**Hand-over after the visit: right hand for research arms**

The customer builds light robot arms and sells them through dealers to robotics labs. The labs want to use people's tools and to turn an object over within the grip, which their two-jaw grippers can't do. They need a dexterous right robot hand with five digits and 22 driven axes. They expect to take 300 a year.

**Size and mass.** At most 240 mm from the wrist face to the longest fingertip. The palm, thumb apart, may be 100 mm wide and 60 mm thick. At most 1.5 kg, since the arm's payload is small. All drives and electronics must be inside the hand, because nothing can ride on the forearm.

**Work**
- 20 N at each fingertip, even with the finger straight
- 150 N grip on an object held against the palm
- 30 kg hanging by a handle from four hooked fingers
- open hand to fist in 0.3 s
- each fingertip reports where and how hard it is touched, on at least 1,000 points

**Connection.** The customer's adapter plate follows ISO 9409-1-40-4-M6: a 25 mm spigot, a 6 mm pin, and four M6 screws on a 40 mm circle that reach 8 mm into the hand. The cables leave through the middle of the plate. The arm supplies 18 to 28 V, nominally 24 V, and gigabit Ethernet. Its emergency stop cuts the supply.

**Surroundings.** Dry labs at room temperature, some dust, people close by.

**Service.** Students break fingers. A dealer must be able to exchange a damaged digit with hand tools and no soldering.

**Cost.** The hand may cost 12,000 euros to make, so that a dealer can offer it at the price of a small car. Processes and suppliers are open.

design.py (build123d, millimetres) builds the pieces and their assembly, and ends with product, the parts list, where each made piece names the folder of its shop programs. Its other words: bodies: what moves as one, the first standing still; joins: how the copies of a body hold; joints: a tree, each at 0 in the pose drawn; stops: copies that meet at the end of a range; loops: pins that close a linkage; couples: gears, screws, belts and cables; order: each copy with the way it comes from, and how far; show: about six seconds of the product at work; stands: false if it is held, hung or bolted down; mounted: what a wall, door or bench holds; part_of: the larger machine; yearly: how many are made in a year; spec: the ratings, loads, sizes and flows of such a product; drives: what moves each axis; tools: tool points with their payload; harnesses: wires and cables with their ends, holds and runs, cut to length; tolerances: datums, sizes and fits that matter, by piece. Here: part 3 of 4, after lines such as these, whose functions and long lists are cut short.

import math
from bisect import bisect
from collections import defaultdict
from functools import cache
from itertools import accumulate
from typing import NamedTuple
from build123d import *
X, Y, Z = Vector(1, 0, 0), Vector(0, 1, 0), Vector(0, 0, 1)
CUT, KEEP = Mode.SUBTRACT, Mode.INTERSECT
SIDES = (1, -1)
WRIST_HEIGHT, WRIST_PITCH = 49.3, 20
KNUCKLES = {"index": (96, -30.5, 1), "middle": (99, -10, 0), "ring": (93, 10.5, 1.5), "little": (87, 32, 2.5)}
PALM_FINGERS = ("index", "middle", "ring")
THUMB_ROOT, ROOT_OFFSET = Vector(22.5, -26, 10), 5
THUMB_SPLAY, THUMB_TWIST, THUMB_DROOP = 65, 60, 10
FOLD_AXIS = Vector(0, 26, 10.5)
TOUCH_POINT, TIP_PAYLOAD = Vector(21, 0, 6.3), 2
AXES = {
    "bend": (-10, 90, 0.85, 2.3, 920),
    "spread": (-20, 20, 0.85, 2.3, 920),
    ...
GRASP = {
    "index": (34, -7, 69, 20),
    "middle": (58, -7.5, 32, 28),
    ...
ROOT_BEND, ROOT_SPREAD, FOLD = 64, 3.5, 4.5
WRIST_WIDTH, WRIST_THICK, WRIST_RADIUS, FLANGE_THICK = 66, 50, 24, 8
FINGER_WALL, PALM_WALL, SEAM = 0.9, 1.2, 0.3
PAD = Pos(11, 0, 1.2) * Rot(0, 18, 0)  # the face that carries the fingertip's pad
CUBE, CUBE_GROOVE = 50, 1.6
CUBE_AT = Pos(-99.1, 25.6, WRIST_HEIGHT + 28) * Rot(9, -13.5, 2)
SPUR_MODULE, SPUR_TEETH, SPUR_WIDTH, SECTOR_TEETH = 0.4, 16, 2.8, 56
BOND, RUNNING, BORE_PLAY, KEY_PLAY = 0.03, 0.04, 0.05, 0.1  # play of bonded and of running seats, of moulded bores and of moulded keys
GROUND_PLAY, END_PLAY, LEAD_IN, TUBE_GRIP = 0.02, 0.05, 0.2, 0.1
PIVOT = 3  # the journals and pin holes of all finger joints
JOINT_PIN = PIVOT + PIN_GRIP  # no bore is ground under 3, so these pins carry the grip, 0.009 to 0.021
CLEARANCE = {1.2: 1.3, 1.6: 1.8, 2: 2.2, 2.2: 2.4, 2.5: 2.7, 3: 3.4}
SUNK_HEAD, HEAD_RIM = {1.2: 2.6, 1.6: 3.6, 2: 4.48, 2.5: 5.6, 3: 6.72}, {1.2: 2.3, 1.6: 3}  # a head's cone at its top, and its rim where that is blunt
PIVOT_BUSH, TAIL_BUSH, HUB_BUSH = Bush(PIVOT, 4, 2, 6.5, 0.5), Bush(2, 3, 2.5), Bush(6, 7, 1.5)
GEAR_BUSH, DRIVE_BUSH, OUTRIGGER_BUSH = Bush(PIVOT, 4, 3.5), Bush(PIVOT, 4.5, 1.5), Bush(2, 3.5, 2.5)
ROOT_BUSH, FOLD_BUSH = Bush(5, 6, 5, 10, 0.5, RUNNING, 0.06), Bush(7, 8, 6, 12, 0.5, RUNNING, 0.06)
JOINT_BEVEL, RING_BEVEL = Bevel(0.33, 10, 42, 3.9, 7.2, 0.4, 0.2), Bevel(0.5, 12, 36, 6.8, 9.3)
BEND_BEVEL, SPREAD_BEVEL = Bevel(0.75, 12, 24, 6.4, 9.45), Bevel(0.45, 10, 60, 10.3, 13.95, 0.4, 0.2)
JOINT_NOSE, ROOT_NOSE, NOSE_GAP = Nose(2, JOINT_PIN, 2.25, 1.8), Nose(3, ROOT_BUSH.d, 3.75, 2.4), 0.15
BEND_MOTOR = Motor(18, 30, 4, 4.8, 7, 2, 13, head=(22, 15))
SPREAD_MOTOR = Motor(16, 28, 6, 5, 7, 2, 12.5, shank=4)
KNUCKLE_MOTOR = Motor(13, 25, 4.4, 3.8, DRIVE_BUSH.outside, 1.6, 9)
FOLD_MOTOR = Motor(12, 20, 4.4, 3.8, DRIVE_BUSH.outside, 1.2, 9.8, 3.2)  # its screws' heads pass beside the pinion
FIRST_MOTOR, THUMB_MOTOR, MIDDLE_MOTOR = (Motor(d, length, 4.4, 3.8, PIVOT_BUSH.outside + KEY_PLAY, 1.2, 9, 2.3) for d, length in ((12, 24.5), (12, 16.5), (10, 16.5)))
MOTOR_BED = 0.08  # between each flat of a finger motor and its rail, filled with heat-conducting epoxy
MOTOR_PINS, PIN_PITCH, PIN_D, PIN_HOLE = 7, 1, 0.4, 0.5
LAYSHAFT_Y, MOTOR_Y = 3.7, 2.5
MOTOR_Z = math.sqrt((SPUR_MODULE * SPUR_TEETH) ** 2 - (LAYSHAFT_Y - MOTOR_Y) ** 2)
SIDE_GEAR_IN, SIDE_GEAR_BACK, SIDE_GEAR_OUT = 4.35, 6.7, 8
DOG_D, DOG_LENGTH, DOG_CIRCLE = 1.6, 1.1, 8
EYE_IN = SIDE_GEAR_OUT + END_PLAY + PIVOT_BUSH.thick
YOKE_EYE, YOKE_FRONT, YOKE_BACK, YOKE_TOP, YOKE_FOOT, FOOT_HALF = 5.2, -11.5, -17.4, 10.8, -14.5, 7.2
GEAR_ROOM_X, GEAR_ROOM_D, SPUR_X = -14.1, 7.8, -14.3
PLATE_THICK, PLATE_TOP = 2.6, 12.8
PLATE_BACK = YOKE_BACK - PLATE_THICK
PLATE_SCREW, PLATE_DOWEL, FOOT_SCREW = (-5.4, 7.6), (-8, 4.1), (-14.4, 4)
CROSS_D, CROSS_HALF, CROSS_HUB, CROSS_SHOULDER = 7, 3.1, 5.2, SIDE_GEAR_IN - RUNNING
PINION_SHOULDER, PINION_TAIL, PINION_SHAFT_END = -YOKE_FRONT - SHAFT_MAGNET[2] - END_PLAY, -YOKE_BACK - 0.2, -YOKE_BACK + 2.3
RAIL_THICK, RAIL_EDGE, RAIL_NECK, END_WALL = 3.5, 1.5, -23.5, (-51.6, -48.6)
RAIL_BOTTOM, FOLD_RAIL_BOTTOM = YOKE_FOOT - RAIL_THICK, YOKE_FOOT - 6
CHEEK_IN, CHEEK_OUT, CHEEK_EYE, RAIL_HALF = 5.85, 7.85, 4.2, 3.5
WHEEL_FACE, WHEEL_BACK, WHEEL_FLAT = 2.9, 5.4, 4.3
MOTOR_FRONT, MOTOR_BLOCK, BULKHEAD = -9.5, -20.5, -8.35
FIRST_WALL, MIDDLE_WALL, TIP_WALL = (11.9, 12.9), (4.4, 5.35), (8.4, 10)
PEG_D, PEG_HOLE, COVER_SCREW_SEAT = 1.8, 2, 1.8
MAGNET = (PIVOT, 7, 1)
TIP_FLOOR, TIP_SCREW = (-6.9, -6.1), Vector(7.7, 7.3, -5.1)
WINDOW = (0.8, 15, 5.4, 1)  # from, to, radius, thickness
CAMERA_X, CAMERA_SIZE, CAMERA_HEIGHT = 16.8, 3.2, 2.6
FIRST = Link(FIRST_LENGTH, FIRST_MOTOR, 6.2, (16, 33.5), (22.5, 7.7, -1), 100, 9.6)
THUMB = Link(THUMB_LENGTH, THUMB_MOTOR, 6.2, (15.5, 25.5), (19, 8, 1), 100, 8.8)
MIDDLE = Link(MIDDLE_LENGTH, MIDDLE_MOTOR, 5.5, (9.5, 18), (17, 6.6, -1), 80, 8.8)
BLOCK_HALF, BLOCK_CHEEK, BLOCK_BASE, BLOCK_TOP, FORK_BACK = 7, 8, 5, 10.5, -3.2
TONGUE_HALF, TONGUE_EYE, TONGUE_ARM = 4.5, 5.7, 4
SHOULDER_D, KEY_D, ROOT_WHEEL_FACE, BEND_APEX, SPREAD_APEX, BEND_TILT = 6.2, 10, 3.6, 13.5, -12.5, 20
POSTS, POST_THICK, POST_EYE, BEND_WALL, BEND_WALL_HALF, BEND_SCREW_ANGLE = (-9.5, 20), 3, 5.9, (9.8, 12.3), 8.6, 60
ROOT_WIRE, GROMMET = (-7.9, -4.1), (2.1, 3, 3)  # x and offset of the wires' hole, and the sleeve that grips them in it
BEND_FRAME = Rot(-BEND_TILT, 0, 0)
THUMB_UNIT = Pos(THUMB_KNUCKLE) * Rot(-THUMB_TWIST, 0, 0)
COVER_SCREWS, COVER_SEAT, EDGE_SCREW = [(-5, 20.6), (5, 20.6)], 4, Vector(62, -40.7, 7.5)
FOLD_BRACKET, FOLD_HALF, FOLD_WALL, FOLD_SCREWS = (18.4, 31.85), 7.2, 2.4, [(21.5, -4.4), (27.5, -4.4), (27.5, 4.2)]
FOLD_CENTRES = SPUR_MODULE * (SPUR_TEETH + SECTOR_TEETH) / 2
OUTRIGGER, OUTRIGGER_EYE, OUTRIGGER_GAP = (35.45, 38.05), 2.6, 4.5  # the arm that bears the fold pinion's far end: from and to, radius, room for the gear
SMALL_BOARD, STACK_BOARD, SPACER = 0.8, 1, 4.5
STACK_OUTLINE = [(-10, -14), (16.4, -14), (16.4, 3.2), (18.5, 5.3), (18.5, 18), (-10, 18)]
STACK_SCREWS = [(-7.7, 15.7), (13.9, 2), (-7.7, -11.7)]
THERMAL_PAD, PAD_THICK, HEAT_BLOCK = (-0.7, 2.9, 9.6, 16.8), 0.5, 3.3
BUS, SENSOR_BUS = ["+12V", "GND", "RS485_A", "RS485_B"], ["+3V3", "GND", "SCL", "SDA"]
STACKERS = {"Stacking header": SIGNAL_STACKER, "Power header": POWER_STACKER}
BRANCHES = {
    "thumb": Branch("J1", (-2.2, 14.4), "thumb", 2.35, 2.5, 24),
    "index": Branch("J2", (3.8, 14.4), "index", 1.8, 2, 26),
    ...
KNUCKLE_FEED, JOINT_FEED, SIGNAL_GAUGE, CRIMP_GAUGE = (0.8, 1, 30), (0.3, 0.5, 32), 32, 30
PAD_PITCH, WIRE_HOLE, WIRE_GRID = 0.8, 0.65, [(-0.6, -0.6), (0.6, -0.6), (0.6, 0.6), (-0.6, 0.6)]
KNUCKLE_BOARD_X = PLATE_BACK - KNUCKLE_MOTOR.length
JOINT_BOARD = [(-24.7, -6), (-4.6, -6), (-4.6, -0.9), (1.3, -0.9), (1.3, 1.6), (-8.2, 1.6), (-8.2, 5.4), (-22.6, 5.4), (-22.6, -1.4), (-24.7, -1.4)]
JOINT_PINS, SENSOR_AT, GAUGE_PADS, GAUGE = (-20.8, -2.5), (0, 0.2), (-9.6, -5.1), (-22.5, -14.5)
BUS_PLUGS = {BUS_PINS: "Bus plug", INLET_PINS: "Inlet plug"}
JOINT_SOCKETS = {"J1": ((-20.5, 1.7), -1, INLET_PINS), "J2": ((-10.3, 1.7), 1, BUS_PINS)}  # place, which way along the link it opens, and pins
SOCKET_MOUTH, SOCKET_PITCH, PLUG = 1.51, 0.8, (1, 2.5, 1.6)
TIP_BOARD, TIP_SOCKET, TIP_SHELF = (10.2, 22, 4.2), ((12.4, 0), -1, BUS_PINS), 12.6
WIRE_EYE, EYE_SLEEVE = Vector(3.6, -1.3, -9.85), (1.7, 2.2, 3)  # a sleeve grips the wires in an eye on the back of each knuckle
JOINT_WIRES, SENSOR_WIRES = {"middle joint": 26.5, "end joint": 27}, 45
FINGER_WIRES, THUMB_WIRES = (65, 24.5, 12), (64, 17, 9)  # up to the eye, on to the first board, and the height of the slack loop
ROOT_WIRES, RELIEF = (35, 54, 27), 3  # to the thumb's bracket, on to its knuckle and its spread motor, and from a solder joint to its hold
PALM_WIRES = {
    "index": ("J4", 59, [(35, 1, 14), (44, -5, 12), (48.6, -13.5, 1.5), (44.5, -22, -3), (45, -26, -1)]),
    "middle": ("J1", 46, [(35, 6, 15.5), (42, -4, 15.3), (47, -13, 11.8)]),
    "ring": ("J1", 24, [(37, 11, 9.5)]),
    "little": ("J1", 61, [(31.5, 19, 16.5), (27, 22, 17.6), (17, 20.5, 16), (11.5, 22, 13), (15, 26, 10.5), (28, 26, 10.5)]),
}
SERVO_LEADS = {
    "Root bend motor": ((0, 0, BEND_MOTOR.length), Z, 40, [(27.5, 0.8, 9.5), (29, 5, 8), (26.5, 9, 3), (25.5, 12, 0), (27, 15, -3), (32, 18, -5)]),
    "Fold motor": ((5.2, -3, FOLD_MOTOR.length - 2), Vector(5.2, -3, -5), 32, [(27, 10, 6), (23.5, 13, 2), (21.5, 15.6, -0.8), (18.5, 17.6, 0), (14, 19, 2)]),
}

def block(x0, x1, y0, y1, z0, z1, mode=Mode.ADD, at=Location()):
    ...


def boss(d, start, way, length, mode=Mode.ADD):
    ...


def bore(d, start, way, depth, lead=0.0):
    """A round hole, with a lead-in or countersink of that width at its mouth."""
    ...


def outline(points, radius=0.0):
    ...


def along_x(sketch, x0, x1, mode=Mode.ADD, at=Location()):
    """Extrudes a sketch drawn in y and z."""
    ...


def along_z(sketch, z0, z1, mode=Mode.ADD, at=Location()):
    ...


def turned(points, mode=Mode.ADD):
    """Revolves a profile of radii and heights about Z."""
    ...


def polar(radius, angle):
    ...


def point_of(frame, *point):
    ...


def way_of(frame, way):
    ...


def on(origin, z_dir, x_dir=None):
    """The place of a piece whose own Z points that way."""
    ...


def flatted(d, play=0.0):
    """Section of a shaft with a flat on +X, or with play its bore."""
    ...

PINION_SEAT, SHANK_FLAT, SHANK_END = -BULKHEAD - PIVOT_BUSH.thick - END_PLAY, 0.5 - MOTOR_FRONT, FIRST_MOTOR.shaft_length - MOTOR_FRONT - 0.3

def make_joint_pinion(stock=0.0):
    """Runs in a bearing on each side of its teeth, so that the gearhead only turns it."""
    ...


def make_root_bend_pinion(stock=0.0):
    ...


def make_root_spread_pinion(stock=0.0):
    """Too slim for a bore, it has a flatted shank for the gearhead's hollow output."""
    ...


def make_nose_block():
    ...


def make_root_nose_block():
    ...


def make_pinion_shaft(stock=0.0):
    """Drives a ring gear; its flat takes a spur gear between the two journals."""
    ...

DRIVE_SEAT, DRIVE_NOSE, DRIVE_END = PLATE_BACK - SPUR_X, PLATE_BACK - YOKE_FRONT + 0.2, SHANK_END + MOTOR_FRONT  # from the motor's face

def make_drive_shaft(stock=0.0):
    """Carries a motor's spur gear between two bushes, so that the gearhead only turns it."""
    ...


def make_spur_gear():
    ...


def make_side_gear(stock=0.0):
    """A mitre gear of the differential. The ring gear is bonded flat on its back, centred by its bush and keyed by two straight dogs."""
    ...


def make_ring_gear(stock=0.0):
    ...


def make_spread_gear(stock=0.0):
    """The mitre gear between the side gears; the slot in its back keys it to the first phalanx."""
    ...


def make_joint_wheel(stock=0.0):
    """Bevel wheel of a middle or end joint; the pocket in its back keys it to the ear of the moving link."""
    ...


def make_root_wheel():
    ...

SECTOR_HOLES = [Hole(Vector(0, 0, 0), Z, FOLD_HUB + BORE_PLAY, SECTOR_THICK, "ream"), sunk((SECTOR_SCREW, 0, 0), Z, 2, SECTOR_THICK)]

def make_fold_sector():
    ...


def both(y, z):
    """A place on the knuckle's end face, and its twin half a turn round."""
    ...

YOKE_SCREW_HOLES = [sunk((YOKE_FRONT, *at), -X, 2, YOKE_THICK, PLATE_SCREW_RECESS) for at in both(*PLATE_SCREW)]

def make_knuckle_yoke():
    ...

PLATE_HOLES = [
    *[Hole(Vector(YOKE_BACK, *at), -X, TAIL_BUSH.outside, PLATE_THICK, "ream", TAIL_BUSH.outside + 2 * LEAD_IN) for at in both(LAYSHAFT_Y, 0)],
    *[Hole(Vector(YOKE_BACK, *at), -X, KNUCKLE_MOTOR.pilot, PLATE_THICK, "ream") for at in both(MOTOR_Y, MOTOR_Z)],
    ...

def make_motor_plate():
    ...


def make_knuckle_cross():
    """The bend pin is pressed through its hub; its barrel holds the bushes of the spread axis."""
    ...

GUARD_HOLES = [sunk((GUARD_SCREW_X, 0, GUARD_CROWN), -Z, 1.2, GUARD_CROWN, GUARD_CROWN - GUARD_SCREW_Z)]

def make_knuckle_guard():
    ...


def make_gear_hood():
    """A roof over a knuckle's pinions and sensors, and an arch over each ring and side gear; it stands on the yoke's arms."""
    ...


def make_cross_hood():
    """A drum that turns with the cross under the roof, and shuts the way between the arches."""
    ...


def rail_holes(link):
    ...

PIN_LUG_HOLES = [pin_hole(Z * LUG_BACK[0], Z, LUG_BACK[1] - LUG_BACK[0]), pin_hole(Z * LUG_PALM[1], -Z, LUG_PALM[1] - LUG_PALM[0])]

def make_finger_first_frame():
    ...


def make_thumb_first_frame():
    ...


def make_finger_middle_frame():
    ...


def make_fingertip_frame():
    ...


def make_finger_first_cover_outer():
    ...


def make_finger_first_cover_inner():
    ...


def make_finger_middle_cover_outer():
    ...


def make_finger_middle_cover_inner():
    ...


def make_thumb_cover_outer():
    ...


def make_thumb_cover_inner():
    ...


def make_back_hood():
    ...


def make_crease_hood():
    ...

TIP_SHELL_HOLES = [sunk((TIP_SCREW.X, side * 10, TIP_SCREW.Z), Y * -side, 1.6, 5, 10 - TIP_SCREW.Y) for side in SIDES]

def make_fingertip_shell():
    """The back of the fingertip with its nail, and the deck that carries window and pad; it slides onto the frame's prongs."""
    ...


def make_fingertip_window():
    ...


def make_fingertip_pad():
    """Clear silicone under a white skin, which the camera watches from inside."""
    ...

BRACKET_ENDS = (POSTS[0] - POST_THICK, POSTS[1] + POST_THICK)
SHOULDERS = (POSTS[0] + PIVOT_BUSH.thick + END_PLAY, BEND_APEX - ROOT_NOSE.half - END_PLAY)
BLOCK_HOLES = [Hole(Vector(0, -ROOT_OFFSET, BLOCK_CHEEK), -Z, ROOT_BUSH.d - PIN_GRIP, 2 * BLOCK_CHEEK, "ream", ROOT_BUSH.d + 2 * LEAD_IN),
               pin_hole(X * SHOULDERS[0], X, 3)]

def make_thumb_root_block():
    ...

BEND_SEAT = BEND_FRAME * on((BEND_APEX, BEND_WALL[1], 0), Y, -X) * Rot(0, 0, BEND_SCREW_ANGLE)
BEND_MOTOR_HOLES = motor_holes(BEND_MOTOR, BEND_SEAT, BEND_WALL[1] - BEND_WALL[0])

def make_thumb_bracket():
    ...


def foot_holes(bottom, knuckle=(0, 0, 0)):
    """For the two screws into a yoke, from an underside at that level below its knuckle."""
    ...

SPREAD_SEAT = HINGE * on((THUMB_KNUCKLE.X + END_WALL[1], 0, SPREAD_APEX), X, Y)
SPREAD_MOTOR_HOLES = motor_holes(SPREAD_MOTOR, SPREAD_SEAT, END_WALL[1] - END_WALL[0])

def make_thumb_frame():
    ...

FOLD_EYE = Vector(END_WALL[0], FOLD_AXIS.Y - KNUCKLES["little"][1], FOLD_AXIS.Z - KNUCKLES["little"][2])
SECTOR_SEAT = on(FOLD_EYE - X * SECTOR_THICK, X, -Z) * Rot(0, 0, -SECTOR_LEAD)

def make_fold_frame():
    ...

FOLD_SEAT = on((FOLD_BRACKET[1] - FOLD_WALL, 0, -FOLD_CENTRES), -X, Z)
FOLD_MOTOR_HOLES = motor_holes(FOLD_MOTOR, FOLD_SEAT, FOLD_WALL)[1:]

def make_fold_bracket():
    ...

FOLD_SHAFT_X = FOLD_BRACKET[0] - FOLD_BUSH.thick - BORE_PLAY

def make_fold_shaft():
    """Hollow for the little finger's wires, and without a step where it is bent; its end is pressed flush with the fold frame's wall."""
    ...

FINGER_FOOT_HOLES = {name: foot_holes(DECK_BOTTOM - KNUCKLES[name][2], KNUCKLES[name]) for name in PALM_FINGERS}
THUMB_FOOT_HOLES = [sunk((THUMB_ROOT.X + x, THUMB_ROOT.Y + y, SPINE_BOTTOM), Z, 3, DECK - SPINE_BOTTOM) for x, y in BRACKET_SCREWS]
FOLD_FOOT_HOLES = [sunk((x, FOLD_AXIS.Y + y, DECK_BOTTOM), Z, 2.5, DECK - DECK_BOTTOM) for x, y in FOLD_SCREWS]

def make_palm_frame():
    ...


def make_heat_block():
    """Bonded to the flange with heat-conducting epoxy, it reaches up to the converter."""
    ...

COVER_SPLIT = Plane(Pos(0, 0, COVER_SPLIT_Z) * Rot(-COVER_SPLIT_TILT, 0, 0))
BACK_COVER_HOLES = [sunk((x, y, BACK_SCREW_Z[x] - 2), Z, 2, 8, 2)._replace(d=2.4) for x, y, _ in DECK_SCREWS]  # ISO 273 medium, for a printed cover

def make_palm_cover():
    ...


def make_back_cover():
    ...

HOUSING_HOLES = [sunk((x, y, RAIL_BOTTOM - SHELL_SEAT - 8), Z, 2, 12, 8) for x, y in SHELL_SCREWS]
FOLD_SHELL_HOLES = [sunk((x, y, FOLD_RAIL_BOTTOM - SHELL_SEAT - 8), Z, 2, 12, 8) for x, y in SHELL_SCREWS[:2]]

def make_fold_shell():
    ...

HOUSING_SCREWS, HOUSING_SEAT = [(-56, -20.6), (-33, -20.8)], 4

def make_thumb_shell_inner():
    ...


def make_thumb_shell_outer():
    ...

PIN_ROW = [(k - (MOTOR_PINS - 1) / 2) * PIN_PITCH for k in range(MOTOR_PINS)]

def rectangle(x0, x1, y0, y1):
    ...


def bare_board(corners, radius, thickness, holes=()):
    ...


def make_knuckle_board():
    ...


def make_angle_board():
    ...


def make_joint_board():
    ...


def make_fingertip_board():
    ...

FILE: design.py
def stack_board(pins=()):
    holes = [(*at, CLEARANCE[2]) for at in STACK_SCREWS] + [(each.at[0] + x, each.at[1] + y, each.hole) for each in STACKERS.values() for x, y in each.grid]
    return bare_board(STACK_OUTLINE, 1, STACK_BOARD, [*holes, *pins])


@cache
def make_power_board():
    return stack_board()


@cache
def make_main_board():
    return stack_board([(BRANCHES[name].at[0] + x, BRANCHES[name].at[1] + y, 0.85) for name in GRASP for x in SIDES for y in SIDES])


# ---------------------------------------------------------------- Bought parts
def motor_can(motor):
    """Gearhead, motor and encoder cap, one behind the other from the face at z = 0."""
    r, profile = motor.d / 2, []
    for share in (0.45, 0.8):
        z = share * motor.length
        profile += [(r, z - 0.15), (r - 0.2, z), (r, z + 0.15)]
    turned([(0, 0), (r, 0), *profile, (r, motor.length - 0.3), (r - 0.3, motor.length), (0, motor.length)])


def sleeve_room(motor):
    bore(motor.shaft + RUNNING, Z * (SHANK_FLAT + MOTOR_FRONT), Z, motor.shaft_length - SHANK_FLAT - MOTOR_FRONT)


def face_motor(motor, pins=False, hollow=False):
    with BuildPart() as part:
        motor_can(motor)
        if motor.head:
            r, end = motor.head[0] / 2, motor.head[1]
            turned([(0, 0), (r - 0.5, 0), (r, 0.5), (r, end - 0.5), (r - 0.5, end), (0, end)])
        boss(motor.pilot - 0.02, (0, 0, 0), -Z, 1)
        if hollow:
            bore(motor.shank + 2 * KEY_PLAY, -Z, Z, 2)
            sleeve_room(motor)
        else:
            bore(motor.shaft + RUNNING, -Z, Z, 6)
        for side in SIDES:
            bore(motor.screw, (side * motor.screw_circle / 2, 0, 0), Z, motor.tap)
        for along in PIN_ROW if pins else ():
            boss(PIN_D, (-MOTOR_Y, along, motor.length), Z, SMALL_BOARD + 0.4)
    return part.part


def block_motor(link):
    """A finger gearmotor: two flats that lead torque and heat into the rails, two threads in its face, and pins for the driver board."""
    motor, length = link.motor, MOTOR_FRONT - MOTOR_BLOCK
    pins, aside, flat = MOTOR_FRONT - JOINT_PINS[0], -JOINT_PINS[1], CHEEK_IN - MOTOR_BED
    with BuildPart() as part:
        motor_can(motor)
        along_z(outline(rectangle(-flat, flat, -RAIL_HALF + 0.5, RAIL_HALF - 0.5), 0.4), 0, length)
        block(-1.5, 1.5, 0, link.board, 0, 2)
        block(aside - 1, aside + 1, 0, link.board, pins - 3.6, pins + 3.6)
        for side in SIDES:
            block(side * flat, side * 10, -10, 10, 0, length, CUT)
            bore(motor.screw, (side * motor.screw_circle / 2, 0, 0), Z, motor.tap)
        bore(motor.pilot, (0, 0, 0), Z, 1)
        sleeve_room(motor)
        for along in PIN_ROW:
            boss(PIN_D, (aside, link.board, pins + along), Y, SMALL_BOARD + 0.4)
    return part.part


def output_shaft(motor):
    with BuildPart() as part:
        along_z(flatted(motor.shaft), -motor.shaft_length, 0)
        boss(motor.shaft, (0, 0, 0), Z, 5)
    return part.part


def output_sleeve(motor):
    with BuildPart() as part:
        boss(motor.shaft, Z * motor.shaft_length, -Z, motor.shaft_length - SHANK_FLAT - MOTOR_FRONT - KEY_PLAY)
        along_z(flatted(motor.shank, BORE_PLAY), 0, motor.shaft_length, CUT)
    return part.part


def tube(inside, outside, length):
    with BuildPart() as part:
        boss(outside, (0, 0, 0), Z, length)
        bore(inside, (0, 0, 0), Z, length)
    return part.part


def ring_magnet(size):
    return tube(size[0] + BOND, *size[1:])

def bush(size):
    """As sold: pressed into its seat, its bore closes by the grip. Its flange, if it has one, stands on z = 0."""
    r, outside, end = (size.d + size.play + size.grip) / 2, (size.outside + size.grip) / 2, size.thick - size.length
    collar = [(size.flange / 2, 0), (size.flange / 2, size.thick)] if size.flange else []
    with BuildPart() as part:
        turned([(r, end), (outside - 0.1, end), (outside, end + LEAD_IN), (outside, 0), *collar, (r, size.thick)])
    return part.part


def dowel(d, length):
    with BuildPart() as part:
        boss(d, (0, 0, 0), Z, length)
        chamfer(part.edges().filter_by(GeomType.CIRCLE), d / 10)
    return part.part


def screw(d, length, head=0.0, height=0.0):
    """Countersunk, or with a head of that size on z = 0."""
    r = d / 2
    if head:
        top = [(r, 0), (head / 2, 0), (head / 2, 0.7 * height), (0.4 * head, height), (0, height)]
    else:
        cone, rim = SUNK_HEAD[d] / 2, HEAD_RIM.get(d, SUNK_HEAD[d]) / 2
        top = [(r, r - cone), *[(rim, rim - cone)] * (rim < cone), (rim, 0), (0, 0)]
    with BuildPart() as part:
        turned([(0, -length), (0.8 * r, -length), (r, 0.2 * r - length), *top])
        with BuildSketch(Plane.XY.offset(height)):
            RegularPolygon(0.36 * d, 6)
        extrude(amount=-0.4 * d, mode=CUT)
    return part.part


def camera():
    with BuildPart() as part:
        block(-CAMERA_SIZE / 2, CAMERA_SIZE / 2, -CAMERA_SIZE / 2, CAMERA_SIZE / 2, 0, CAMERA_HEIGHT - 1)
        boss(CAMERA_SIZE - 0.6, (0, 0, 0), Z, CAMERA_HEIGHT)
    return part.part


def torque_sensor():
    """A gauge bridge on the back of a rail; its foil tail wraps round the joint board to pads on the open side."""
    x, foil, tail, edge, face = GAUGE_PADS[0], 0.15, 2 * PAD_PITCH, SEAM - JOINT_BOARD[0][1], -FIRST.board - SMALL_BOARD
    with BuildPart() as part:
        block(*GAUGE, CHEEK_IN + 0.3, CHEEK_OUT - 0.5, -RAIL_HALF - 0.5, -RAIL_HALF)
        block(GAUGE[1], x + tail, edge, CHEEK_OUT - 0.5, -RAIL_HALF - foil, -RAIL_HALF)
        block(x - tail, x + tail, edge, edge + foil, face, -RAIL_HALF)
        block(x - tail, x + tail, -GAUGE_PADS[1] - 0.3, edge + foil, face - foil, face)
    return part.part


def thermal_pad():
    """Squeezed by a fifth between the converter's switches and the heat block; the rest of their heat goes through the planes and the spacers."""
    with BuildPart() as part:
        block(*THERMAL_PAD, HEAT_BLOCK, HEAT_BLOCK + PAD_THICK)
    return part.part


def stacking_header(stacker):
    wide, long = max(stacker.columns * stacker.pitch, 2) / 2, stacker.rows * stacker.pitch / 2
    with BuildPart() as part:
        block(-wide, wide, -long, long, 0, SPACER)
        for at in stacker.grid:
            boss(stacker.hole - 0.15, (*at, -STACK_BOARD - 0.5), Z, SPACER + 2 * STACK_BOARD + 1)
    return part.part


def bus_plug(pins):
    """Only the part that stands out of its socket is drawn."""
    length, beside, height = PLUG
    width = pins * SOCKET_PITCH + beside
    with BuildPart() as part:
        along_x(outline(rectangle(-width / 2, width / 2, 0, height), 0.3), 0, length)
    return part.part


def puzzle_cube():
    with BuildPart() as part:
        Box(CUBE, CUBE, CUBE)
        fillet(part.edges(), 2)
        for plane in (Plane.XY, Plane.YZ, Plane.ZX):
            with BuildSketch(*[plane.offset(side * CUBE / 6) for side in SIDES]):
                Rectangle(CUBE + 2, CUBE + 2)
                RectangleRounded(CUBE - 3, CUBE - 3, 1, mode=CUT)
            extrude(amount=CUBE_GROOVE / 2, both=True, mode=CUT)
    return part.part


# ---------------------------------------------------------------- Places, joints and order of assembly
PLACES, BODIES = defaultdict(list), defaultdict(list, palm=[])
JOINS, JOINTS, STOPS, LOOPS, COUPLES, DRIVES, TOOLS, HARNESSES = [], [], [], [], [], [], [], []
HAND = Pos(0, 0, WRIST_HEIGHT) * Rot(0, -WRIST_PITCH, 0) * Rot(0, 0, 180)
HALF_SPUR, FOLD_RATIO = 180 / SPUR_TEETH, SECTOR_TEETH / SPUR_TEETH
SUNK_SCREWS = {CLEARANCE[d]: f"Screw M{d}, thread lock" for d in SUNK_HEAD}
PINS = {"Dowel": (2, 6), "Short joint pin": (JOINT_PIN, 4), "Long joint pin": (JOINT_PIN, 9), "Spread pin": (JOINT_PIN, 7), "Bend pin": (PIVOT, 20),
        "Root pivot pin": (JOINT_PIN, 6), "Root pin": (ROOT_BUSH.d, 22)}


def put(piece, body, place, **joins):
    """One more copy of a piece; each join names the copy that it is pressed, glued or soldered to."""
    PLACES[piece].append(place)
    copy = f"{piece}-{len(PLACES[piece])}"
    BODIES[body].append(copy)
    JOINS.extend([copy, other, how] for how, other in joins.items())
    return copy


def step(copies, frame=Location(), *moves):
    """A step of the order; the moves lead from the place outward, in that frame."""
    ways = [way_of(frame, move) for move in moves]
    way = {"path": ways} if len(ways) > 1 else {"from": ways[0].normalized(), "travel": round(ways[0].length, 1)} if ways else {}
    return {"put": [copies] if isinstance(copies, str) else list(copies), **way}


def group(name, steps, frame=Location(), *moves):
    return [{"group": name, "steps": steps}, step(f"@{name}", frame, *moves)]


def screws(holes, body, frame, travel=12, piece=None):
    """Steps that put a screw into each countersunk hole."""
    return [step(put(piece or SUNK_SCREWS[hole.d], body, frame * on(hole.at + hole.along * hole.recess, -hole.along)), frame, hole.along * -travel)
            for hole in holes if hole.sink and hole.fit == "drill"]


def fork_bushes(body, fork, frame, seat):
    """Steps that press a bush into each eye of a fork from inside; its flange stops it and takes the gears' thrust."""
    return [step(put("Pivot bush", body, frame * on(Y * side * seat, Y * -side), press=fork), frame, Y * side * -2, X * 12) for side in SIDES]


def hinge(name, parent, body, frame, axis, angle, kind=None):
    """A joint that stands at that angle, and the frame of the body that it moves."""
    JOINTS.append({"name": name, "type": "hinge", "on": parent, "moves": body, "at": frame.position, "axis": way_of(frame, axis)})
    if kind:
        JOINTS[-1]["range"] = [end - angle for end in AXES[kind][:2]]
    return frame * Location((0, 0, 0), axis, angle)


def back_stop(joint, *copies):
    STOPS.append({"joint": joint, "at": next(each["range"][0] for each in JOINTS if each["name"] == joint), "between": copies})


def mesh(follows, drive, ratio, *gears):
    COUPLES.append({"follows": follows, "drive": drive, "ratio": ratio, "between": gears})


def driven(joint, kind, motor, **more):
    rated, peak, speed = AXES[kind][2:]
    DRIVES.append({"joint": joint, "by": motor, "rated": rated, "peak": peak, "speed": speed, **more})


def harness(name, after, a, b, way, gauge, amps, nets=BUS, sources=None, **holds):
    """A supply pair and a data pair from end a to end b, where the nets may have other names; wires from the main board are twisted."""
    plugged, wires = a["board"] == "Main board-1", []
    for pin, (net, source) in enumerate(zip(nets, sources or nets), 1):
        k = list(dict.fromkeys(nets)).index(net)
        size, load = (gauge, amps / nets.count(net)) if k < 2 else (CRIMP_GAUGE if plugged else SIGNAL_GAUGE, 0.03)
        wires.append([net if net == source else f"{source}>{net}", f"a.{pin}", f"b.{pin}", f"AWG{size} {('red', 'black', 'white', 'grey')[k]} PTFE flex", load])
    run = {"via": ["a", *way, "b"], **({"cover": "twisted"} if plugged else {})}
    HARNESSES.append({"name": name, "after": after, "ends": {"a": a, "b": b}, "holds": holds, "runs": [run], "wires": wires})


def branch_nets(name):
    """The nets of a branch pin by pin: at its load, and on the main board."""
    branch, nets = BRANCHES[name], BUS[:2] * (name == "Root bend motor") + BUS
    own = {BUS[0]: f"{BUS[0]}_{branch.ref}", **{net: f"{net}_{branch.link.upper()}" for net in BUS[2:]}}
    return nets, [own.get(net, net) for net in nets]


ONWARD = [f"{BUS[0]}_OUT", *BUS[1:]]  # the bus behind a board's fuse
# The thumb's two plugs lie behind its root's gearhead: they go in before the thumb slides home along the deck
BEHIND_HEAD, THUMB_SLIDE = {"after": f"Board screw-{len(STACK_SCREWS)}"}, 8


def pads(board, ref, frame, out):
    return {"board": board, "ref": ref, "out": way_of(frame, out)}


def plug(board, ref):
    """A plug in that socket of a joint or fingertip board: the step that puts it in, and the end of its harness."""
    piece, k = board.rsplit("-", 1)
    at, way, pins = TIP_SOCKET if piece == "Fingertip board" else JOINT_SOCKETS[ref]
    mouth = PLACES[piece][int(k) - 1] * on((*at, SMALL_BOARD), Z, X * way) * Pos(SOCKET_MOUTH, 0, 0)
    copy = put(BUS_PLUGS[pins], next(body for body, own in BODIES.items() if board in own), mouth)
    end = {**pads(board, ref, mouth, X), "drawn": copy, "at": point_of(mouth, PLUG[0], 0, PLUG[2] / 2), "keyed": "each lead reaches its own socket only"}
    return step(copy, mouth, X * 2.5), end


def leads(motor, seat, at, out):
    return {"on": motor, "by": "lead", "at": point_of(seat, at), "out": way_of(seat, out.normalized()), "pitch": PIN_PITCH,
            "row": way_of(seat, X if out == Z else out.cross(Z).normalized())}


def feed(name, after, end, way, housing=(), **holds):
    """The harness of a branch, from its socket on the main board."""
    branch = BRANCHES[name]
    socket = {"board": "Main board-1", "ref": branch.ref, "keyed": "each lead reaches its own socket only, and every node reports its place", **dict(housing)}
    harness(f"{name} feed", after, socket, end, way, branch.gauge, branch.amps, *branch_nets(name), **holds)


def glued(copy, frame, at, along):
    return {"by": "glue", "on": copy, "at": point_of(frame, at), "along": way_of(frame, Vector(along).normalized())}


def led(frame, *points):
    return [point_of(frame, point) for point in points]


def wire_digit(name, links, motor, sleeve):
    """The bus runs from board to board; links are each board and its frame. Gives the steps that plug it in."""
    (board, unit), (first, frame) = links[:2]
    turn = GRASP[name][0] + THUMB_DROOP * (name == "thumb")
    round_back = [(x, 0, z) for x, z in (polar(-WIRE_EYE.Z, -90 + turn * share) for share in (0, 0.45, 0.9) if turn > 30)]
    over, onward, loop = THUMB_WIRES if name == "thumb" else FINGER_WIRES
    slack = loop * math.sqrt(1 - turn / 110)
    way = led(unit, (-36.5, 5.5, -12 + 0.3 * slack), (-31, 7, -12 + slack), (-26, 5, -12.5 + 0.3 * slack), (-19, 2, -12.7), (-12, 0.2, -12.3), *round_back)
    amps, _, gauge = KNUCKLE_FEED
    # This lead is soldered to its board on the bench; its crimped contacts pass the eye before they get their housing
    *steps, end = plug(first, "J1")
    harness(f"{name} knuckle", end["drawn"], pads(board, "J2", unit, X), {**end, "fitted_in_place": True},
            [RELIEF, "relief", over, *way, "eye", onward, *led(frame, (8.5, -4.2, -7.4))], gauge, amps, BUS, ONWARD,
            relief=glued(motor, unit, (KNUCKLE_BOARD_X + RELIEF + 1, 2.8, -11.8), (1, 0.25, 0.45)),
            eye={"by": sleeve, "at": point_of(frame, WIRE_EYE), "along": way_of(frame, X)})
    amps, _, gauge = JOINT_FEED
    for (board, frame), (child, child_frame), joint in zip(links[1:], links[2:], ("middle joint", "end joint")[name == "thumb":]):
        plugged, ends = zip(plug(board, "J2"), plug(child, "J1"))
        # Along the back hood, clear of the pinion, then beside the nose block
        way = [JOINT_WIRES[joint], child_frame.position + way_of(frame, Vector(-3, -2.5, -6.1)), *led(child_frame, (1, -2.8, -1.5))]
        harness(f"{name} {joint}", ends[1]["drawn"], *ends, way, gauge, amps, BUS, ONWARD)
        steps += plugged
    return steps


def wire_sensors(name, sensors, board, unit, after):
    """Round the yoke's corner and along a motor, to the knuckle board."""
    way = [SENSOR_WIRES, *led(unit, (-34, -8.6, -1.5), (-27, -9.8, -7), (-20, -9.2, -12), (-13, -9.1, -12.4))]
    harness(f"{name} angle sensors", after, pads(board, "J7", unit, X), pads(sensors, "J1", unit, -Z), way, SIGNAL_GAUGE, 0.01, SENSOR_BUS)


def wire_thumb(board, fixed, bent, unit, after):
    """The bus passes the bracket's wall, wraps round the root's shoulder and enters the housing."""
    x, offset = ROOT_WIRE
    way = [ROOT_WIRES[0], *led(HAND, (30.5, -6, 14.6), (26.5, -9.3, 12.3), (22, -11.8, 4), (17, -11.8, 0.8)), "grommet", ROOT_WIRES[1],
           *led(bent, (x - 0.3, 0, -4.6), (x - 1.3, -8, -5), (x - 1.3, -16, -2)), "bay", RELIEF]
    grommet = {"by": "Wire grommet-1", "at": point_of(fixed * BEND_FRAME, x, sum(BEND_WALL) / 2, offset), "along": way_of(fixed * BEND_FRAME, Y)}
    feed("thumb", after, pads(board, "J3", unit, -X), way, {**BEHIND_HEAD, "fitted_in_place": True, "amps": 2.5},  # a DF11 contact's rating on AWG24
         grommet=grommet, bay=glued("Thumb frame-1", unit, (sum(END_WALL) / 2, -6.9, -11.6), (1, 0.25, -0.4)))
    servo = leads("Root spread motor-1", unit * SPREAD_SEAT, (0.6, SPREAD_MOTOR.d / 2, SPREAD_MOTOR.length - 2), Vector(0, 1, -1))
    harness("Root spread motor", "@thumb digit", pads(board, "J4", unit, X), servo, [ROOT_WIRES[2]], 26, 1)


def wire_palm(knuckles, after):
    for name, (ref, length, way) in PALM_WIRES.items():
        board, unit = knuckles[name]
        way, holds = [length, *led(HAND, *way)], {}
        if name == "little":
            # Potted into the end of the hollow shaft, these wires twist along its bore
            way, holds = [*way, "potting", RELIEF], {"potting": glued("Fold shaft-1", unit, FOLD_EYE + X * 1.5, X)}
        feed(name, after, pads(board, ref, unit, -X), way, {"fitted_in_place": bool(holds)}, **holds)
    for (name, (at, out, length, way)), seat in zip(SERVO_LEADS.items(), (Pos(THUMB_ROOT) * BEND_SEAT, Pos(FOLD_AXIS) * FOLD_SEAT)):
        laid, housing = ("@thumb", BEHIND_HEAD) if BRANCHES[name].link == "thumb" else (after, {})
        feed(name, laid, leads(f"{name}-1", HAND * seat, at, out), [length, *led(HAND, *way)], housing)


def fingertip(body, frame):
    """The frame of a fingertip with its camera, and the steps that close it."""
    bone = put("Fingertip frame", body, frame)
    board = put("Fingertip board", body, frame * Pos(0, 0, TIP_FLOOR[1]), glue=bone)
    eye = put("Touch camera", body, frame * Pos(CAMERA_X, 0, TIP_FLOOR[1] + SMALL_BOARD), solder=board)
    shell = put("Fingertip shell", body, frame)
    window = put("Fingertip window", body, frame * PAD * Pos(0, 0, -WINDOW[3]), glue=shell)
    pad = put("Fingertip pad", body, frame * PAD, overmould=window)
    TOOLS.append({"on": pad, "at": point_of(frame, TOUCH_POINT), "payload_kg": TIP_PAYLOAD})
    inside = [step(bone), *group(f"{body} camera", [step(board), step(eye, frame, Z * 5)], frame, X * 15)]
    skin_steps = group(f"{body} shell", [step(shell), *group(f"{body} pad", [step(window), step(pad, frame * PAD, Z * 8)], frame * PAD, Z * 12)], frame, X * 35)
    return bone, board, inside, skin_steps + screws(TIP_SHELL_HOLES, body, frame, piece="Tip screw, thread lock")


def phalanx(link, piece, body, frame, bone, joint, kind, angle, child):
    """Motor, board and covers of a phalanx, and the joint at its end."""
    end = frame * Pos(link.length, 0, 0)
    rotor = f"{joint} rotor"
    moved = hinge(joint, body, child, end, -Y, angle, kind)
    spin = hinge(rotor, body, rotor, end * on((0, 0, 0), -X, Y), Z, JOINT_BEVEL.ratio * angle + JOINT_BEVEL.half_pitch)
    motor = [put(f"{piece} motor", body, end * on(X * MOTOR_FRONT, -X, Y), glue=bone), put(f"{piece} motor shaft", rotor, spin * Pos(0, 0, -MOTOR_FRONT))]
    pinion = put("Joint pinion", rotor, spin)
    board = put("Joint board", body, end * on(Z * -link.board, -Z, X), solder=motor[0])
    driven(joint, kind, motor)
    inside = fork_bushes(body, bone, end, CHEEK_IN + PIVOT_BUSH.thick) + group(f"{joint} drive", [step(motor), step(board, end, Z * -4)], end, Z * -16)
    inside += [step(put("Pivot bush", body, end * on(X * BULKHEAD, X), press=bone), end, X * 15), *screws(rail_holes(link), body, frame, 16)]
    inside.append(step(pinion, end, X * 18))
    if link is not MIDDLE:
        inside.append(step(put("Torque sensor", body, end, glue=bone, solder=board), end, Y * 6))
    x, z, head = link.screw
    outer, inner = (put(f"{piece} cover {half}", body, frame) for half in ("outer", "inner"))
    hooded = [step(outer), step(put("Back hood", body, end, glue=outer), frame, Y * -8)]
    if link is not FIRST:
        hooded.append(step(put("Crease hood", body, end * Rot(0, -link.crease, 0), glue=outer), frame, Y * -8))
    covers = [*group(f"{body} cover", hooded, frame, Y * 14), step(inner, frame, Y * -14)]
    covers.append(step(put("Cover screw", body, frame * on((x, head * COVER_SCREW_SEAT, z), Y * head)), frame, Y * head * 16))
    return moved, pinion, board, inside, covers


def hang(joint, parent, fork, pinion, end, child, bone, wall, frame, inside):
    """Steps that key the wheel to a link and pin the link into the fork before it."""
    seat = frame * on((0, 0, 0), Y, -X)
    wheel = put("Joint wheel", child, seat, glue=bone)
    magnet = put("Encoder magnet", child, seat * Pos(0, 0, WHEEL_FACE - MAGNET[2]), glue=wheel)
    mesh(f"{joint} rotor", joint, JOINT_BEVEL.ratio, pinion, wheel)
    back_stop(joint, bone, fork)
    pins = [step(put(piece, child, frame * on(Y * side * CHEEK_OUT, Y * -side), press=bone), frame, Y * side * 12)
            for piece, side in zip(("Long joint pin", "Short joint pin"), SIDES)]
    JOINS.append([*pins[0]["put"], wheel, "glue"])
    keyed = group(f"{joint} wheel", [step(wheel), step(magnet, seat, Z * -4)], frame, X * -12)
    # With the teeth in mesh, the nose block comes in from the back, along the link's wall, and slides onto the pinion
    nose = step(put("Nose block", parent, end * on((0, 0, 0), Y, -X)), Location(), way_of(end, X * (wall - JOINT_NOSE.eye + END_PLAY)), way_of(frame, Z * -14))
    return [*group(child, inside + keyed, end, X * 16), nose, *pins]


def differential(name, base, unit, bend, spread, droop):
    """A knuckle: two motors bend the digit when they turn against each other, and spread it when they turn the same way."""
    body, first = f"{name} cross", f"{name} first phalanx"
    kind = "thumb bend" if droop else "bend"
    bent = hinge(f"{name} bend", base, body, unit * Rot(0, -droop, 0), -Y, bend, kind)
    frame = hinge(f"{name} spread", body, first, bent, Z, spread, "spread")
    yoke, plate, cross = put("Knuckle yoke", base, unit), put("Motor plate", base, unit), put("Knuckle cross", body, bent)
    board = put("Knuckle board", base, unit * on(X * KNUCKLE_BOARD_X, -X, Z))
    sensors = put("Angle board", base, unit * on(X * YOKE_FRONT, X, Y), glue=yoke)
    bone = put("Thumb first frame" if droop else "Finger first frame", first, frame)
    gear = put("Spread gear", first, frame * on((0, 0, 0), -Z, X), glue=bone)
    if droop:
        back_stop(kind, bone, yoke)
    # The gears tie spread to bend; that loop is named by the spread axis's second bearing
    LOOPS.append({"between": [first, body], "at": point_of(frame, Z * (0.5 - CROSS_HALF)), "axis": way_of(frame, Z)})
    fronts = [put("Pivot bush", base, unit * on((YOKE_FRONT - PIVOT_BUSH.thick, *at), X), press=yoke) for at in both(LAYSHAFT_Y, 0)]
    noses = [put("Tail bush", base, unit * on((GEAR_ROOM_X, *at), -X), press=yoke) for at in both(MOTOR_Y, MOTOR_Z)]
    in_yoke = [step(yoke), *fork_bushes(base, yoke, unit, EYE_IN), step(fronts, unit, X * 22), step(noses, unit, X * -8), step(sensors, unit, X * 20)]
    on_plate, in_cross, side_gears = [step(plate)], [step(cross)], []
    for side, letter, joint, other in zip(SIDES, "AB", ("bend", "spread"), ("spread", "bend")):
        mitre, ring, lay, rotor = (f"{name} {what} {letter}" for what in ("side gear", "ring gear", "pinion shaft", "knuckle rotor"))
        turn = RING_BEVEL.half_pitch - RING_BEVEL.ratio * (spread - side * (bend + droop))
        toward = math.degrees(math.atan2(-MOTOR_Z, MOTOR_Y - LAYSHAFT_Y))
        seat = unit * on((0, side * MOTOR_Y, side * MOTOR_Z), -X, Y * side)
        gear_spin = hinge(mitre, body, mitre, bent * on((0, 0, 0), Y * side, -Z), Z, spread)
        side_gear, ring_gear = put("Side gear", mitre, gear_spin), put("Ring gear", ring, hinge(ring, base, ring, gear_spin * Pos(0, 0, LAYSHAFT_Y), Z, 0))
        LOOPS.append({"between": [ring, mitre], "at": point_of(gear_spin, DOG_CIRCLE / 2, 0, SIDE_GEAR_OUT - 0.7), "axis": way_of(gear_spin, Z)})
        lay_spin = hinge(lay, base, lay, unit * on(Y * side * LAYSHAFT_Y, -X, Y * side), Z, turn)
        spin = hinge(rotor, base, rotor, seat, Z, 2 * toward + 180 - turn + HALF_SPUR)
        pinion = put("Pinion shaft", lay, lay_spin)
        magnet = put("Shaft magnet", lay, lay_spin * Pos(0, 0, PINION_SHOULDER), glue=pinion)
        motor = [put("Knuckle motor", base, seat * Pos(0, 0, -PLATE_BACK), solder=board), put("Knuckle motor shaft", rotor, spin * Pos(0, 0, -PLATE_BACK))]
        shaft = put("Drive shaft", rotor, spin * Pos(0, 0, -PLATE_BACK))
        spurs = [put("Spur gear", rotor, spin * Pos(0, 0, -SPUR_X), glue=shaft), put("Spur gear", lay, lay_spin * Pos(0, 0, -SPUR_X), glue=pinion)]
        mesh(mitre, f"{name} spread", 1, side_gear, gear)
        mesh(lay, ring, -RING_BEVEL.ratio, pinion, ring_gear)
        mesh(rotor, lay, -1, *spurs)
        # Both motors share each axis and its torque; one is named for each
        driven(f"{name} {joint}", kind if joint == "bend" else joint, motor, **{"with": f"{name} {other}"})
        back = [put("Tail bush", base, unit * on((YOKE_BACK, side * LAYSHAFT_Y, 0), X), press=plate),
                put("Drive bush", base, seat * on(Z * -YOKE_BACK, -Z), press=plate)]
        in_yoke += [*group(lay, [step(pinion), step(magnet, unit, X * -12)], unit, X * 28), step(spurs[1], unit, X * -8)]
        on_plate += [step(back, unit, X * 6), step(motor, unit, X * -35),
                     *screws([hole for hole in PLATE_HOLES if hole.at.Z * side > 0], base, unit), step(shaft, unit, X * 8), step(spurs[0], unit, X * 8)]
        in_cross.append(step(put("Pivot bush", body, bent * on(Z * side * CROSS_HALF, Z * side), press=cross), bent, Z * side * 4))
        lining = put("Gear bush", mitre, gear_spin * Pos(0, 0, SIDE_GEAR_IN + END_PLAY + GEAR_BUSH.length), press=side_gear)
        side_gears += group(mitre, [step(side_gear), step(lining, bent, Y * side * 8), step(ring_gear, bent, Y * side * 8)], bent, Y * side * 8)
    dowels = [put("Dowel", base, unit * on((PLATE_BACK + 0.1, *at), X), press=plate) for at in both(*PLATE_DOWEL)]
    on_plate += [step(dowels, unit, X * 8), step(board, unit, X * -4)]
    gearbox = in_yoke + group(f"{name} motor plate", on_plate, unit, X * -8) + screws(YOKE_SCREW_HOLES, base, unit, 28)
    wire_sensors(name, sensors, board, unit, gearbox[-1]["put"][0])
    pins = [step(put(piece, first, frame * on(hole.at, hole.along), press=bone), frame, hole.along * -10)
            for piece, hole in zip(("Spread pin", "Short joint pin"), PIN_LUG_HOLES)]
    JOINS.append([*pins[0]["put"], gear, "glue"])
    hoods = [step(put("Cross hood", body, bent, glue=cross), bent, X * -14), step(put("Gear hood", base, unit, glue=yoke), bent, Vector(-12, 0, 9))]
    hoods[1]["turn"] = {"at": unit.position, "axis": way_of(unit, -Y), "angle": bend + droop}  # it goes over the gears as on a straight digit
    crossed = [step(gear, frame, X * -12), *group(body, in_cross, frame, Z * 0.01, X * -14), *pins, hoods[0], *side_gears, hoods[1]]
    pinned = [step(put("Bend pin", body, bent * on(Y * PINS["Bend pin"][1] / 2, -Y), press=cross), unit, Y * 24)]
    return frame, bone, board, motor[0], gearbox, crossed, pinned


def digit(name, base, unit):
    """The steps that build a digit on its knuckle, those that cover it, and its knuckle board."""
    bend, spread, *angles = GRASP[name]
    thumb = name == "thumb"
    first, bone, board, motor, gearbox, crossed, pinned = differential(name, base, unit, bend, spread, THUMB_DROOP * thumb)
    body, frame = f"{name} first phalanx", first
    sleeve = put("Wire sleeve", body, frame * on(WIRE_EYE - X * EYE_SLEEVE[2] / 2, X), press=bone)
    guard = [step(sleeve, frame, X * -8), step(put("Knuckle guard", body, frame), frame, Z * 8), *screws(GUARD_HOLES, body, frame)]
    chain = [(THUMB, "Thumb", "end joint", "thumb end joint", "tip")] if thumb else [
        (FIRST, "Finger first", "middle joint", "middle joint", "middle phalanx"), (MIDDLE, "Finger middle", "end joint", "end joint", "tip")]
    steps, covers, boards, before = gearbox, [], [(board, unit)], None
    for (link, piece, joint, kind, child), angle in zip(chain, angles):
        joint, child, end = f"{name} {joint}", f"{name} {child}", frame * Pos(link.length, 0, 0)
        moved, pinion, board, inside, halves = phalanx(link, piece, body, frame, bone, joint, kind, angle, child)
        if before:
            steps += hang(*before, body, bone, MIDDLE_WALL[0], frame, [step(bone), *inside])
        else:
            steps += group(body, [step(bone), *inside, *crossed, *guard], unit, X * 20) + pinned
        before, covers = (joint, body, bone, pinion, end), covers + halves
        boards.append((board, frame))
        body, frame = child, moved
        if link is FIRST:
            bone = put("Finger middle frame", body, frame)
    bone, board, inside, shell = fingertip(body, frame)
    steps += hang(*before, body, bone, TIP_WALL[0], frame, inside)
    steps += wire_digit(name, boards + [(board, frame)], motor, sleeve)
    return steps, covers + shell, boards[0][0]


def face_drive(piece, joint, parent, seat, apex, ratio, turn, pinion, wheel, holes, frame, hollow=False):
    """A motor screwed to a wall, with the pinion that meshes with a wheel; apex is the pinion's place before it turns."""
    rotor = f"{joint} rotor"
    spin = hinge(rotor, parent, rotor, apex, Z, turn)
    motor = [put(f"{piece} motor", parent, seat), put(f"{piece} motor shaft", rotor, spin * Pos(0, 0, (seat.position - apex.position).length))]
    shaft = put("Drive shaft", rotor, PLACES[f"{piece} motor shaft"][-1]) if hollow else motor[1]
    pinion = put(pinion, rotor, spin, glue=shaft)
    mesh(rotor, joint, ratio, pinion, wheel)
    driven(joint, joint, motor)
    screwed = [step(motor, seat, Z * 45), *screws(holes, parent, frame, 30, "Fold screw, thread lock" if hollow else None)]
    return [step(pinion, frame, Y * 12), step(shaft, seat, Z * 25), *screwed] if hollow else [*screwed, step(pinion, seat, Z * -25)]


def hub_bush(body, wall, frame, hole):
    """The step that presses a pinion's bush into the pilot bore of its motor."""
    return step(put("Hub bush", body, frame * on(hole.at, -hole.along), press=wall), frame, hole.along * -6)


def thumb():
    """The steps that build the thumb on its bracket."""
    root, meta, fixed = "thumb root", "thumb metacarpal", HAND * Pos(THUMB_ROOT)
    bent = hinge("thumb root bend", "palm", root, fixed, -X, ROOT_BEND, "thumb root bend")
    spread = hinge("thumb root spread", root, meta, bent * Pos(0, -ROOT_OFFSET, 0) * Rot(0, 0, -THUMB_SPLAY), -Z, ROOT_SPREAD, "thumb root spread")
    unit = spread * THUMB_UNIT
    bracket, fork, frame = put("Thumb bracket", "palm", fixed), put("Thumb root block", root, bent), put("Thumb frame", meta, unit)
    wheel = put("Root wheel", root, bent * on(X * BEND_APEX, -X, Y), glue=fork)
    pin = put("Root pin", root, spread * on(Z * BLOCK_CHEEK, -Z), press=fork)
    steps = [step(frame)]
    for side in SIDES:
        steps.append(step(put("Root bush", meta, spread * on(Z * side * TONGUE_HALF, Z * side), press=frame), spread, Z * side * 22))
    steps.append(hub_bush(meta, frame, unit, SPREAD_MOTOR_HOLES[0]))
    steps += face_drive("Root spread", "thumb root spread", meta, unit * SPREAD_SEAT, spread * on(Z * SPREAD_APEX, X, Z), -SPREAD_BEVEL.ratio,
                        SPREAD_BEVEL.half_pitch - SPREAD_BEVEL.ratio * ROOT_SPREAD, "Root spread pinion", fork, SPREAD_MOTOR_HOLES, unit)
    spread_nose = step(put("Root nose block", meta, spread * Pos(0, 0, SPREAD_APEX)), spread, X * -12)
    built, covers, board = digit("thumb", meta, unit)
    steps += group("thumb digit", built, unit, Z * 1, X * 40) + screws(foot_holes(RAIL_BOTTOM), meta, unit)
    nose = put("Root nose block", "palm", fixed * BEND_FRAME * on(X * BEND_APEX, -X, Y))
    steps += group(root, [step(fork), step(wheel, bent, X * 18), step(nose, bent, X * 14)], spread, X * -25) + [spread_nose, step(pin, spread, Z * 25)]
    drive = face_drive("Root bend", "thumb root bend", "palm", fixed * BEND_SEAT, fixed * BEND_FRAME * on(X * BEND_APEX, Y, -X), -BEND_BEVEL.ratio,
                       BEND_BEVEL.half_pitch - BEND_BEVEL.ratio * (ROOT_BEND - BEND_TILT), "Root bend pinion", wheel, BEND_MOTOR_HOLES, fixed)
    grommet = put("Wire grommet", "palm", fixed * BEND_FRAME * on((ROOT_WIRE[0], BEND_WALL[0], ROOT_WIRE[1]), Y), press=bracket)
    # The rear bush's flange takes the wheel's thrust
    bushed = [step(bracket), step(put("Pivot bush", "palm", fixed * on(X * POSTS[0], X), press=bracket), fixed * BEND_FRAME, X * 3, Y * -12),
              hub_bush("palm", bracket, fixed, BEND_MOTOR_HOLES[0]), step(grommet, fixed * BEND_FRAME, Y * 10)]
    steps += group("thumb bracket", bushed + drive, fixed * BEND_FRAME, Y * 25)
    steps.append(step(put("Trunnion bush", "palm", fixed * on(X * BRACKET_ENDS[1], X), glue=bracket), fixed, X * 9))
    steps.append(step(put("Root pivot pin", root, bent * on(X * (SHOULDERS[0] + BLOCK_HOLES[1].depth), -X), press=fork), fixed, X * -8))
    wire_thumb(board, fixed, bent, unit, steps[-1]["put"][0])
    steps += [step(put(f"Thumb shell {half}", meta, unit), unit, Y * side * 30) for half, side in zip(("outer", "inner"), SIDES)]
    steps += screws(HOUSING_HOLES, meta, unit)
    steps.append(step([put("Shell screw", meta, unit * on((x, HOUSING_SEAT, z), Y)) for x, z in HOUSING_SCREWS], unit, Y * 30))
    return steps + covers

def little_finger():
    """The steps that build the little finger on the metacarpal that folds."""
    body, fixed = "little metacarpal", HAND * Pos(FOLD_AXIS)
    folded = hinge("palm fold", "palm", body, fixed * Pos(FOLD_SHAFT_X, 0, 0), X, FOLD, "palm fold")
    unit = folded * Pos(Vector(KNUCKLES["little"]) - FOLD_AXIS - X * FOLD_SHAFT_X)
    bracket, frame, sector = put("Fold bracket", "palm", fixed), put("Fold frame", body, unit), put("Fold sector", body, unit * SECTOR_SEAT)
    shaft = put("Fold shaft", body, folded * on((0, 0, 0), X), press=frame)
    drive = [step(bracket), step(put("Drive bush", "palm", fixed * FOLD_SEAT * Pos(0, 0, DRIVE_BUSH.length - PLATE_THICK), press=bracket), fixed, X * -16)]
    drive += face_drive("Fold", "palm fold", "palm", fixed * FOLD_SEAT, fixed * FOLD_SEAT * Pos(0, 0, DRIVE_SEAT), FOLD_RATIO,
                        HALF_SPUR + FOLD_RATIO * FOLD, "Spur gear", sector, FOLD_MOTOR_HOLES, fixed, hollow=True)
    drive.append(step(put("Outrigger bush", "palm", fixed * on((OUTRIGGER[0] + OUTRIGGER_BUSH.length, 0, -FOLD_CENTRES), X), press=bracket), fixed, X * 6))
    for end, way in zip(FOLD_BRACKET, SIDES):
        drive.append(step(put("Fold bush", "palm", fixed * on(X * end, X * -way), press=bracket), fixed, X * -8 * way))
    back_stop("palm fold", frame, bracket)
    built, covers, board = digit("little", body, unit)
    steps = [step(frame), step(sector, unit, X * -5), *screws(SECTOR_HOLES, body, unit * SECTOR_SEAT)]
    steps += group("fold drive", drive, fixed, X * -8) + [step(shaft, fixed, X * -32)]
    steps += group("little digit", built + covers, unit, Z * 1, X * 40) + screws(foot_holes(FOLD_RAIL_BOTTOM), body, unit)
    shell = [step(put("Fold shell", body, unit * Pos(-Vector(KNUCKLES["little"]))), unit, Y * 30), *screws(FOLD_SHELL_HOLES, body, unit)]
    return steps, shell, (board, unit)


def board_stack():
    """The steps that stack the power board and the main board on the flange."""
    face = HAND * on(X * FLANGE_THICK, X, Y)
    level = SPACER + STACK_BOARD
    headers = [put(piece, "palm", face * Pos(*stacker.at, level)) for piece, stacker in STACKERS.items()]
    power, main = (put(piece, "palm", face * Pos(0, 0, z)) for piece, z in (("Power board", SPACER), ("Main board", level + SPACER)))
    JOINS.extend([board, header, "solder"] for board in (power, main) for header in headers)
    lower, upper = ([put("Spacer", "palm", face * Pos(*at, z)) for at in STACK_SCREWS] for z in (0, level))
    stack = [step(power), step(headers, face, Z * 8), step(upper, face, Z * 8), step(main, face, Z * 8)]
    bolts = [put("Board screw", "palm", face * Pos(*at, 2 * level)) for at in STACK_SCREWS]
    lower.append(put("Heat block", "palm", face, glue="Palm frame-1"))
    return [step(lower, face, Z * 8), step(put("Thermal pad", "palm", face, glue=lower[-1]), face, Z * 8),
            *group("board stack", stack, face, Z * 10), step(bolts, face, Z * 20)]


def hand():
    """The whole order of assembly."""
    steps = [step(put("Palm frame", "palm", HAND)), *board_stack()]
    steps += group("thumb", thumb(), HAND, X * THUMB_SLIDE, Z * 50) + screws(THUMB_FOOT_HOLES, "palm", HAND, 20)
    knuckles = {}
    for name in PALM_FINGERS:
        unit = HAND * Pos(KNUCKLES[name])
        built, covers, board = digit(name, "palm", unit)
        knuckles[name] = board, unit
        # Curled fingers come in from the side; a straight one lifts out alone, on two screws and its plug
        steps += group(f"{name} digit", built + covers, HAND, Z * 3, Y * 80) + screws(FINGER_FOOT_HOLES[name], "palm", HAND, 16)
    built, shell, knuckles["little"] = little_finger()
    steps += group("little finger", built, HAND, Y * 30) + screws(FOLD_FOOT_HOLES, "palm", HAND, 16)
    wire_palm(knuckles, steps[-1]["put"][0])
    steps.append(step(put("Palm cover", "palm", HAND), HAND, COVER_SPLIT.z_dir * 26 + Y * 1.5, Y * 80))
    steps.append(step([put("Shell screw", "palm", HAND * on((COVER_SEAT, *at), -X)) for at in COVER_SCREWS], HAND, X * -16))
    steps += [step(put("Back cover", "palm", HAND), HAND, Vector(0, -23, -40)), *screws(BACK_COVER_HOLES, "palm", HAND, piece="Screw M2, thread lock")]
    steps.append(step(put("Edge screw", "palm", HAND * on(EDGE_SCREW, -Y)), HAND, Y * -10))
    JOINTS.append({"name": "cube", "type": "turn-slide", "on": "palm", "moves": "cube", "at": CUBE_AT.position, "axis": way_of(CUBE_AT, Z), "range": [0, 80],
                   "loose": True, "after": {"cube.slide": 80}})
    return [*steps, *shell, step(put("Puzzle cube", "cube", CUBE_AT), CUBE_AT, Z * 80)]


ORDER = hand()

if __name__ == "__main__":

    def copies(piece, shape):
        return [place * shape for place in PLACES[piece]]

    assembly = Compound(children=[
        *copies("Palm frame", make_palm_frame()),  # Palm frame
        *copies("Heat block", make_heat_block()),  # Heat block
        *copies("Thumb bracket", make_thumb_bracket()),  # Thumb bracket
        *copies("Fold bracket", make_fold_bracket()),  # Fold bracket
        *copies("Thumb frame", make_thumb_frame()),  # Thumb frame
        *copies("Fold frame", make_fold_frame()),  # Fold frame
        *copies("Motor plate", make_motor_plate()),  # Motor plate
        *copies("Fold shaft", make_fold_shaft()),  # Fold shaft
        *copies("Fold sector", make_fold_sector()),  # Fold sector
        *copies("Thumb root block", make_thumb_root_block()),  # Thumb root block
        *copies("Root wheel", make_root_wheel()),  # Root wheel
        *copies("Root bend pinion", make_root_bend_pinion()),  # Root bend pinion
        *copies("Root spread pinion", make_root_spread_pinion()),  # Root spread pinion
        *copies("Knuckle yoke", make_knuckle_yoke()),  # Knuckle yoke
        *copies("Knuckle cross", make_knuckle_cross()),  # Knuckle cross
        *copies("Ring gear", make_ring_gear()),  # Ring gear
        *copies("Side gear", make_side_gear()),  # Side gear
        *copies("Spread gear", make_spread_gear()),  # Spread gear
        *copies("Pinion shaft", make_pinion_shaft()),  # Pinion shaft
        *copies("Drive shaft", make_drive_shaft()),  # Drive shaft
        *copies("Spur gear", make_spur_gear()),  # Spur gear
        *copies("Joint wheel", make_joint_wheel()),  # Joint wheel
        *copies("Joint pinion", make_joint_pinion()),  # Joint pinion
        *copies("Nose block", make_nose_block()),  # Nose block
        *copies("Root nose block", make_root_nose_block()),  # Root nose block
        *copies("Finger first frame", make_finger_first_frame()),  # Finger first frame
        *copies("Thumb first frame", make_thumb_first_frame()),  # Thumb first frame
        *copies("Finger middle frame", make_finger_middle_frame()),  # Finger middle frame
        *copies("Fingertip frame", make_fingertip_frame()),  # Fingertip frame
        *copies("Palm cover", make_palm_cover()),  # Palm cover
        *copies("Back cover", make_back_cover()),  # Back cover
        *copies("Fold shell", make_fold_shell()),  # Fold shell
        *copies("Thumb shell outer", make_thumb_shell_outer()),  # Thumb shell outer
        *copies("Thumb shell inner", make_thumb_shell_inner()),  # Thumb shell inner
        *copies("Knuckle guard", make_knuckle_guard()),  # Knuckle guard
        *copies("Gear hood", make_gear_hood()),  # Gear hood
        *copies("Cross hood", make_cross_hood()),  # Cross hood
        *copies("Finger first cover outer", make_finger_first_cover_outer()),  # Finger first cover outer
        *copies("Finger first cover inner", make_finger_first_cover_inner()),  # Finger first cover inner
        *copies("Finger middle cover outer", make_finger_middle_cover_outer()),  # Finger middle cover outer
        *copies("Finger middle cover inner", make_finger_middle_cover_inner()),  # Finger middle cover inner
        *copies("Thumb cover outer", make_thumb_cover_outer()),  # Thumb cover outer
        *copies("Thumb cover inner", make_thumb_cover_inner()),  # Thumb cover inner
        *copies("Back hood", make_back_hood()),  # Back hood
        *copies("Crease hood", make_crease_hood()),  # Crease hood
        *copies("Fingertip shell", make_fingertip_shell()),  # Fingertip shell
        *copies("Fingertip window", make_fingertip_window()),  # Fingertip window
        *copies("Fingertip pad", make_fingertip_pad()),  # Fingertip pad
        *copies("Power board", make_power_board()),  # Power board
        *copies("Main board", make_main_board()),  # Main board
        *copies("Knuckle board", make_knuckle_board()),  # Knuckle board
        *copies("Angle board", make_angle_board()),  # Angle board
        *copies("Joint board", make_joint_board()),  # Joint board
        *copies("Fingertip board", make_fingertip_board()),  # Fingertip board
        *copies("Knuckle motor", face_motor(KNUCKLE_MOTOR, pins=True, hollow=True)),  # Knuckle motor
        *copies("Knuckle motor shaft", output_sleeve(KNUCKLE_MOTOR)),  # Knuckle motor shaft
        *copies("Root bend motor", face_motor(BEND_MOTOR)),  # Root bend motor
        *copies("Root bend motor shaft", output_shaft(BEND_MOTOR)),  # Root bend motor shaft
        *copies("Root spread motor", face_motor(SPREAD_MOTOR, hollow=True)),  # Root spread motor
        *copies("Root spread motor shaft", output_sleeve(SPREAD_MOTOR)),  # Root spread motor shaft
        *copies("Fold motor", face_motor(FOLD_MOTOR, hollow=True)),  # Fold motor
        *copies("Fold motor shaft", output_sleeve(FOLD_MOTOR)),  # Fold motor shaft
        *copies("Finger first motor", block_motor(FIRST)),  # Finger first motor
        *copies("Finger first motor shaft", output_sleeve(FIRST_MOTOR)),  # Finger first motor shaft
        *copies("Finger middle motor", block_motor(MIDDLE)),  # Finger middle motor
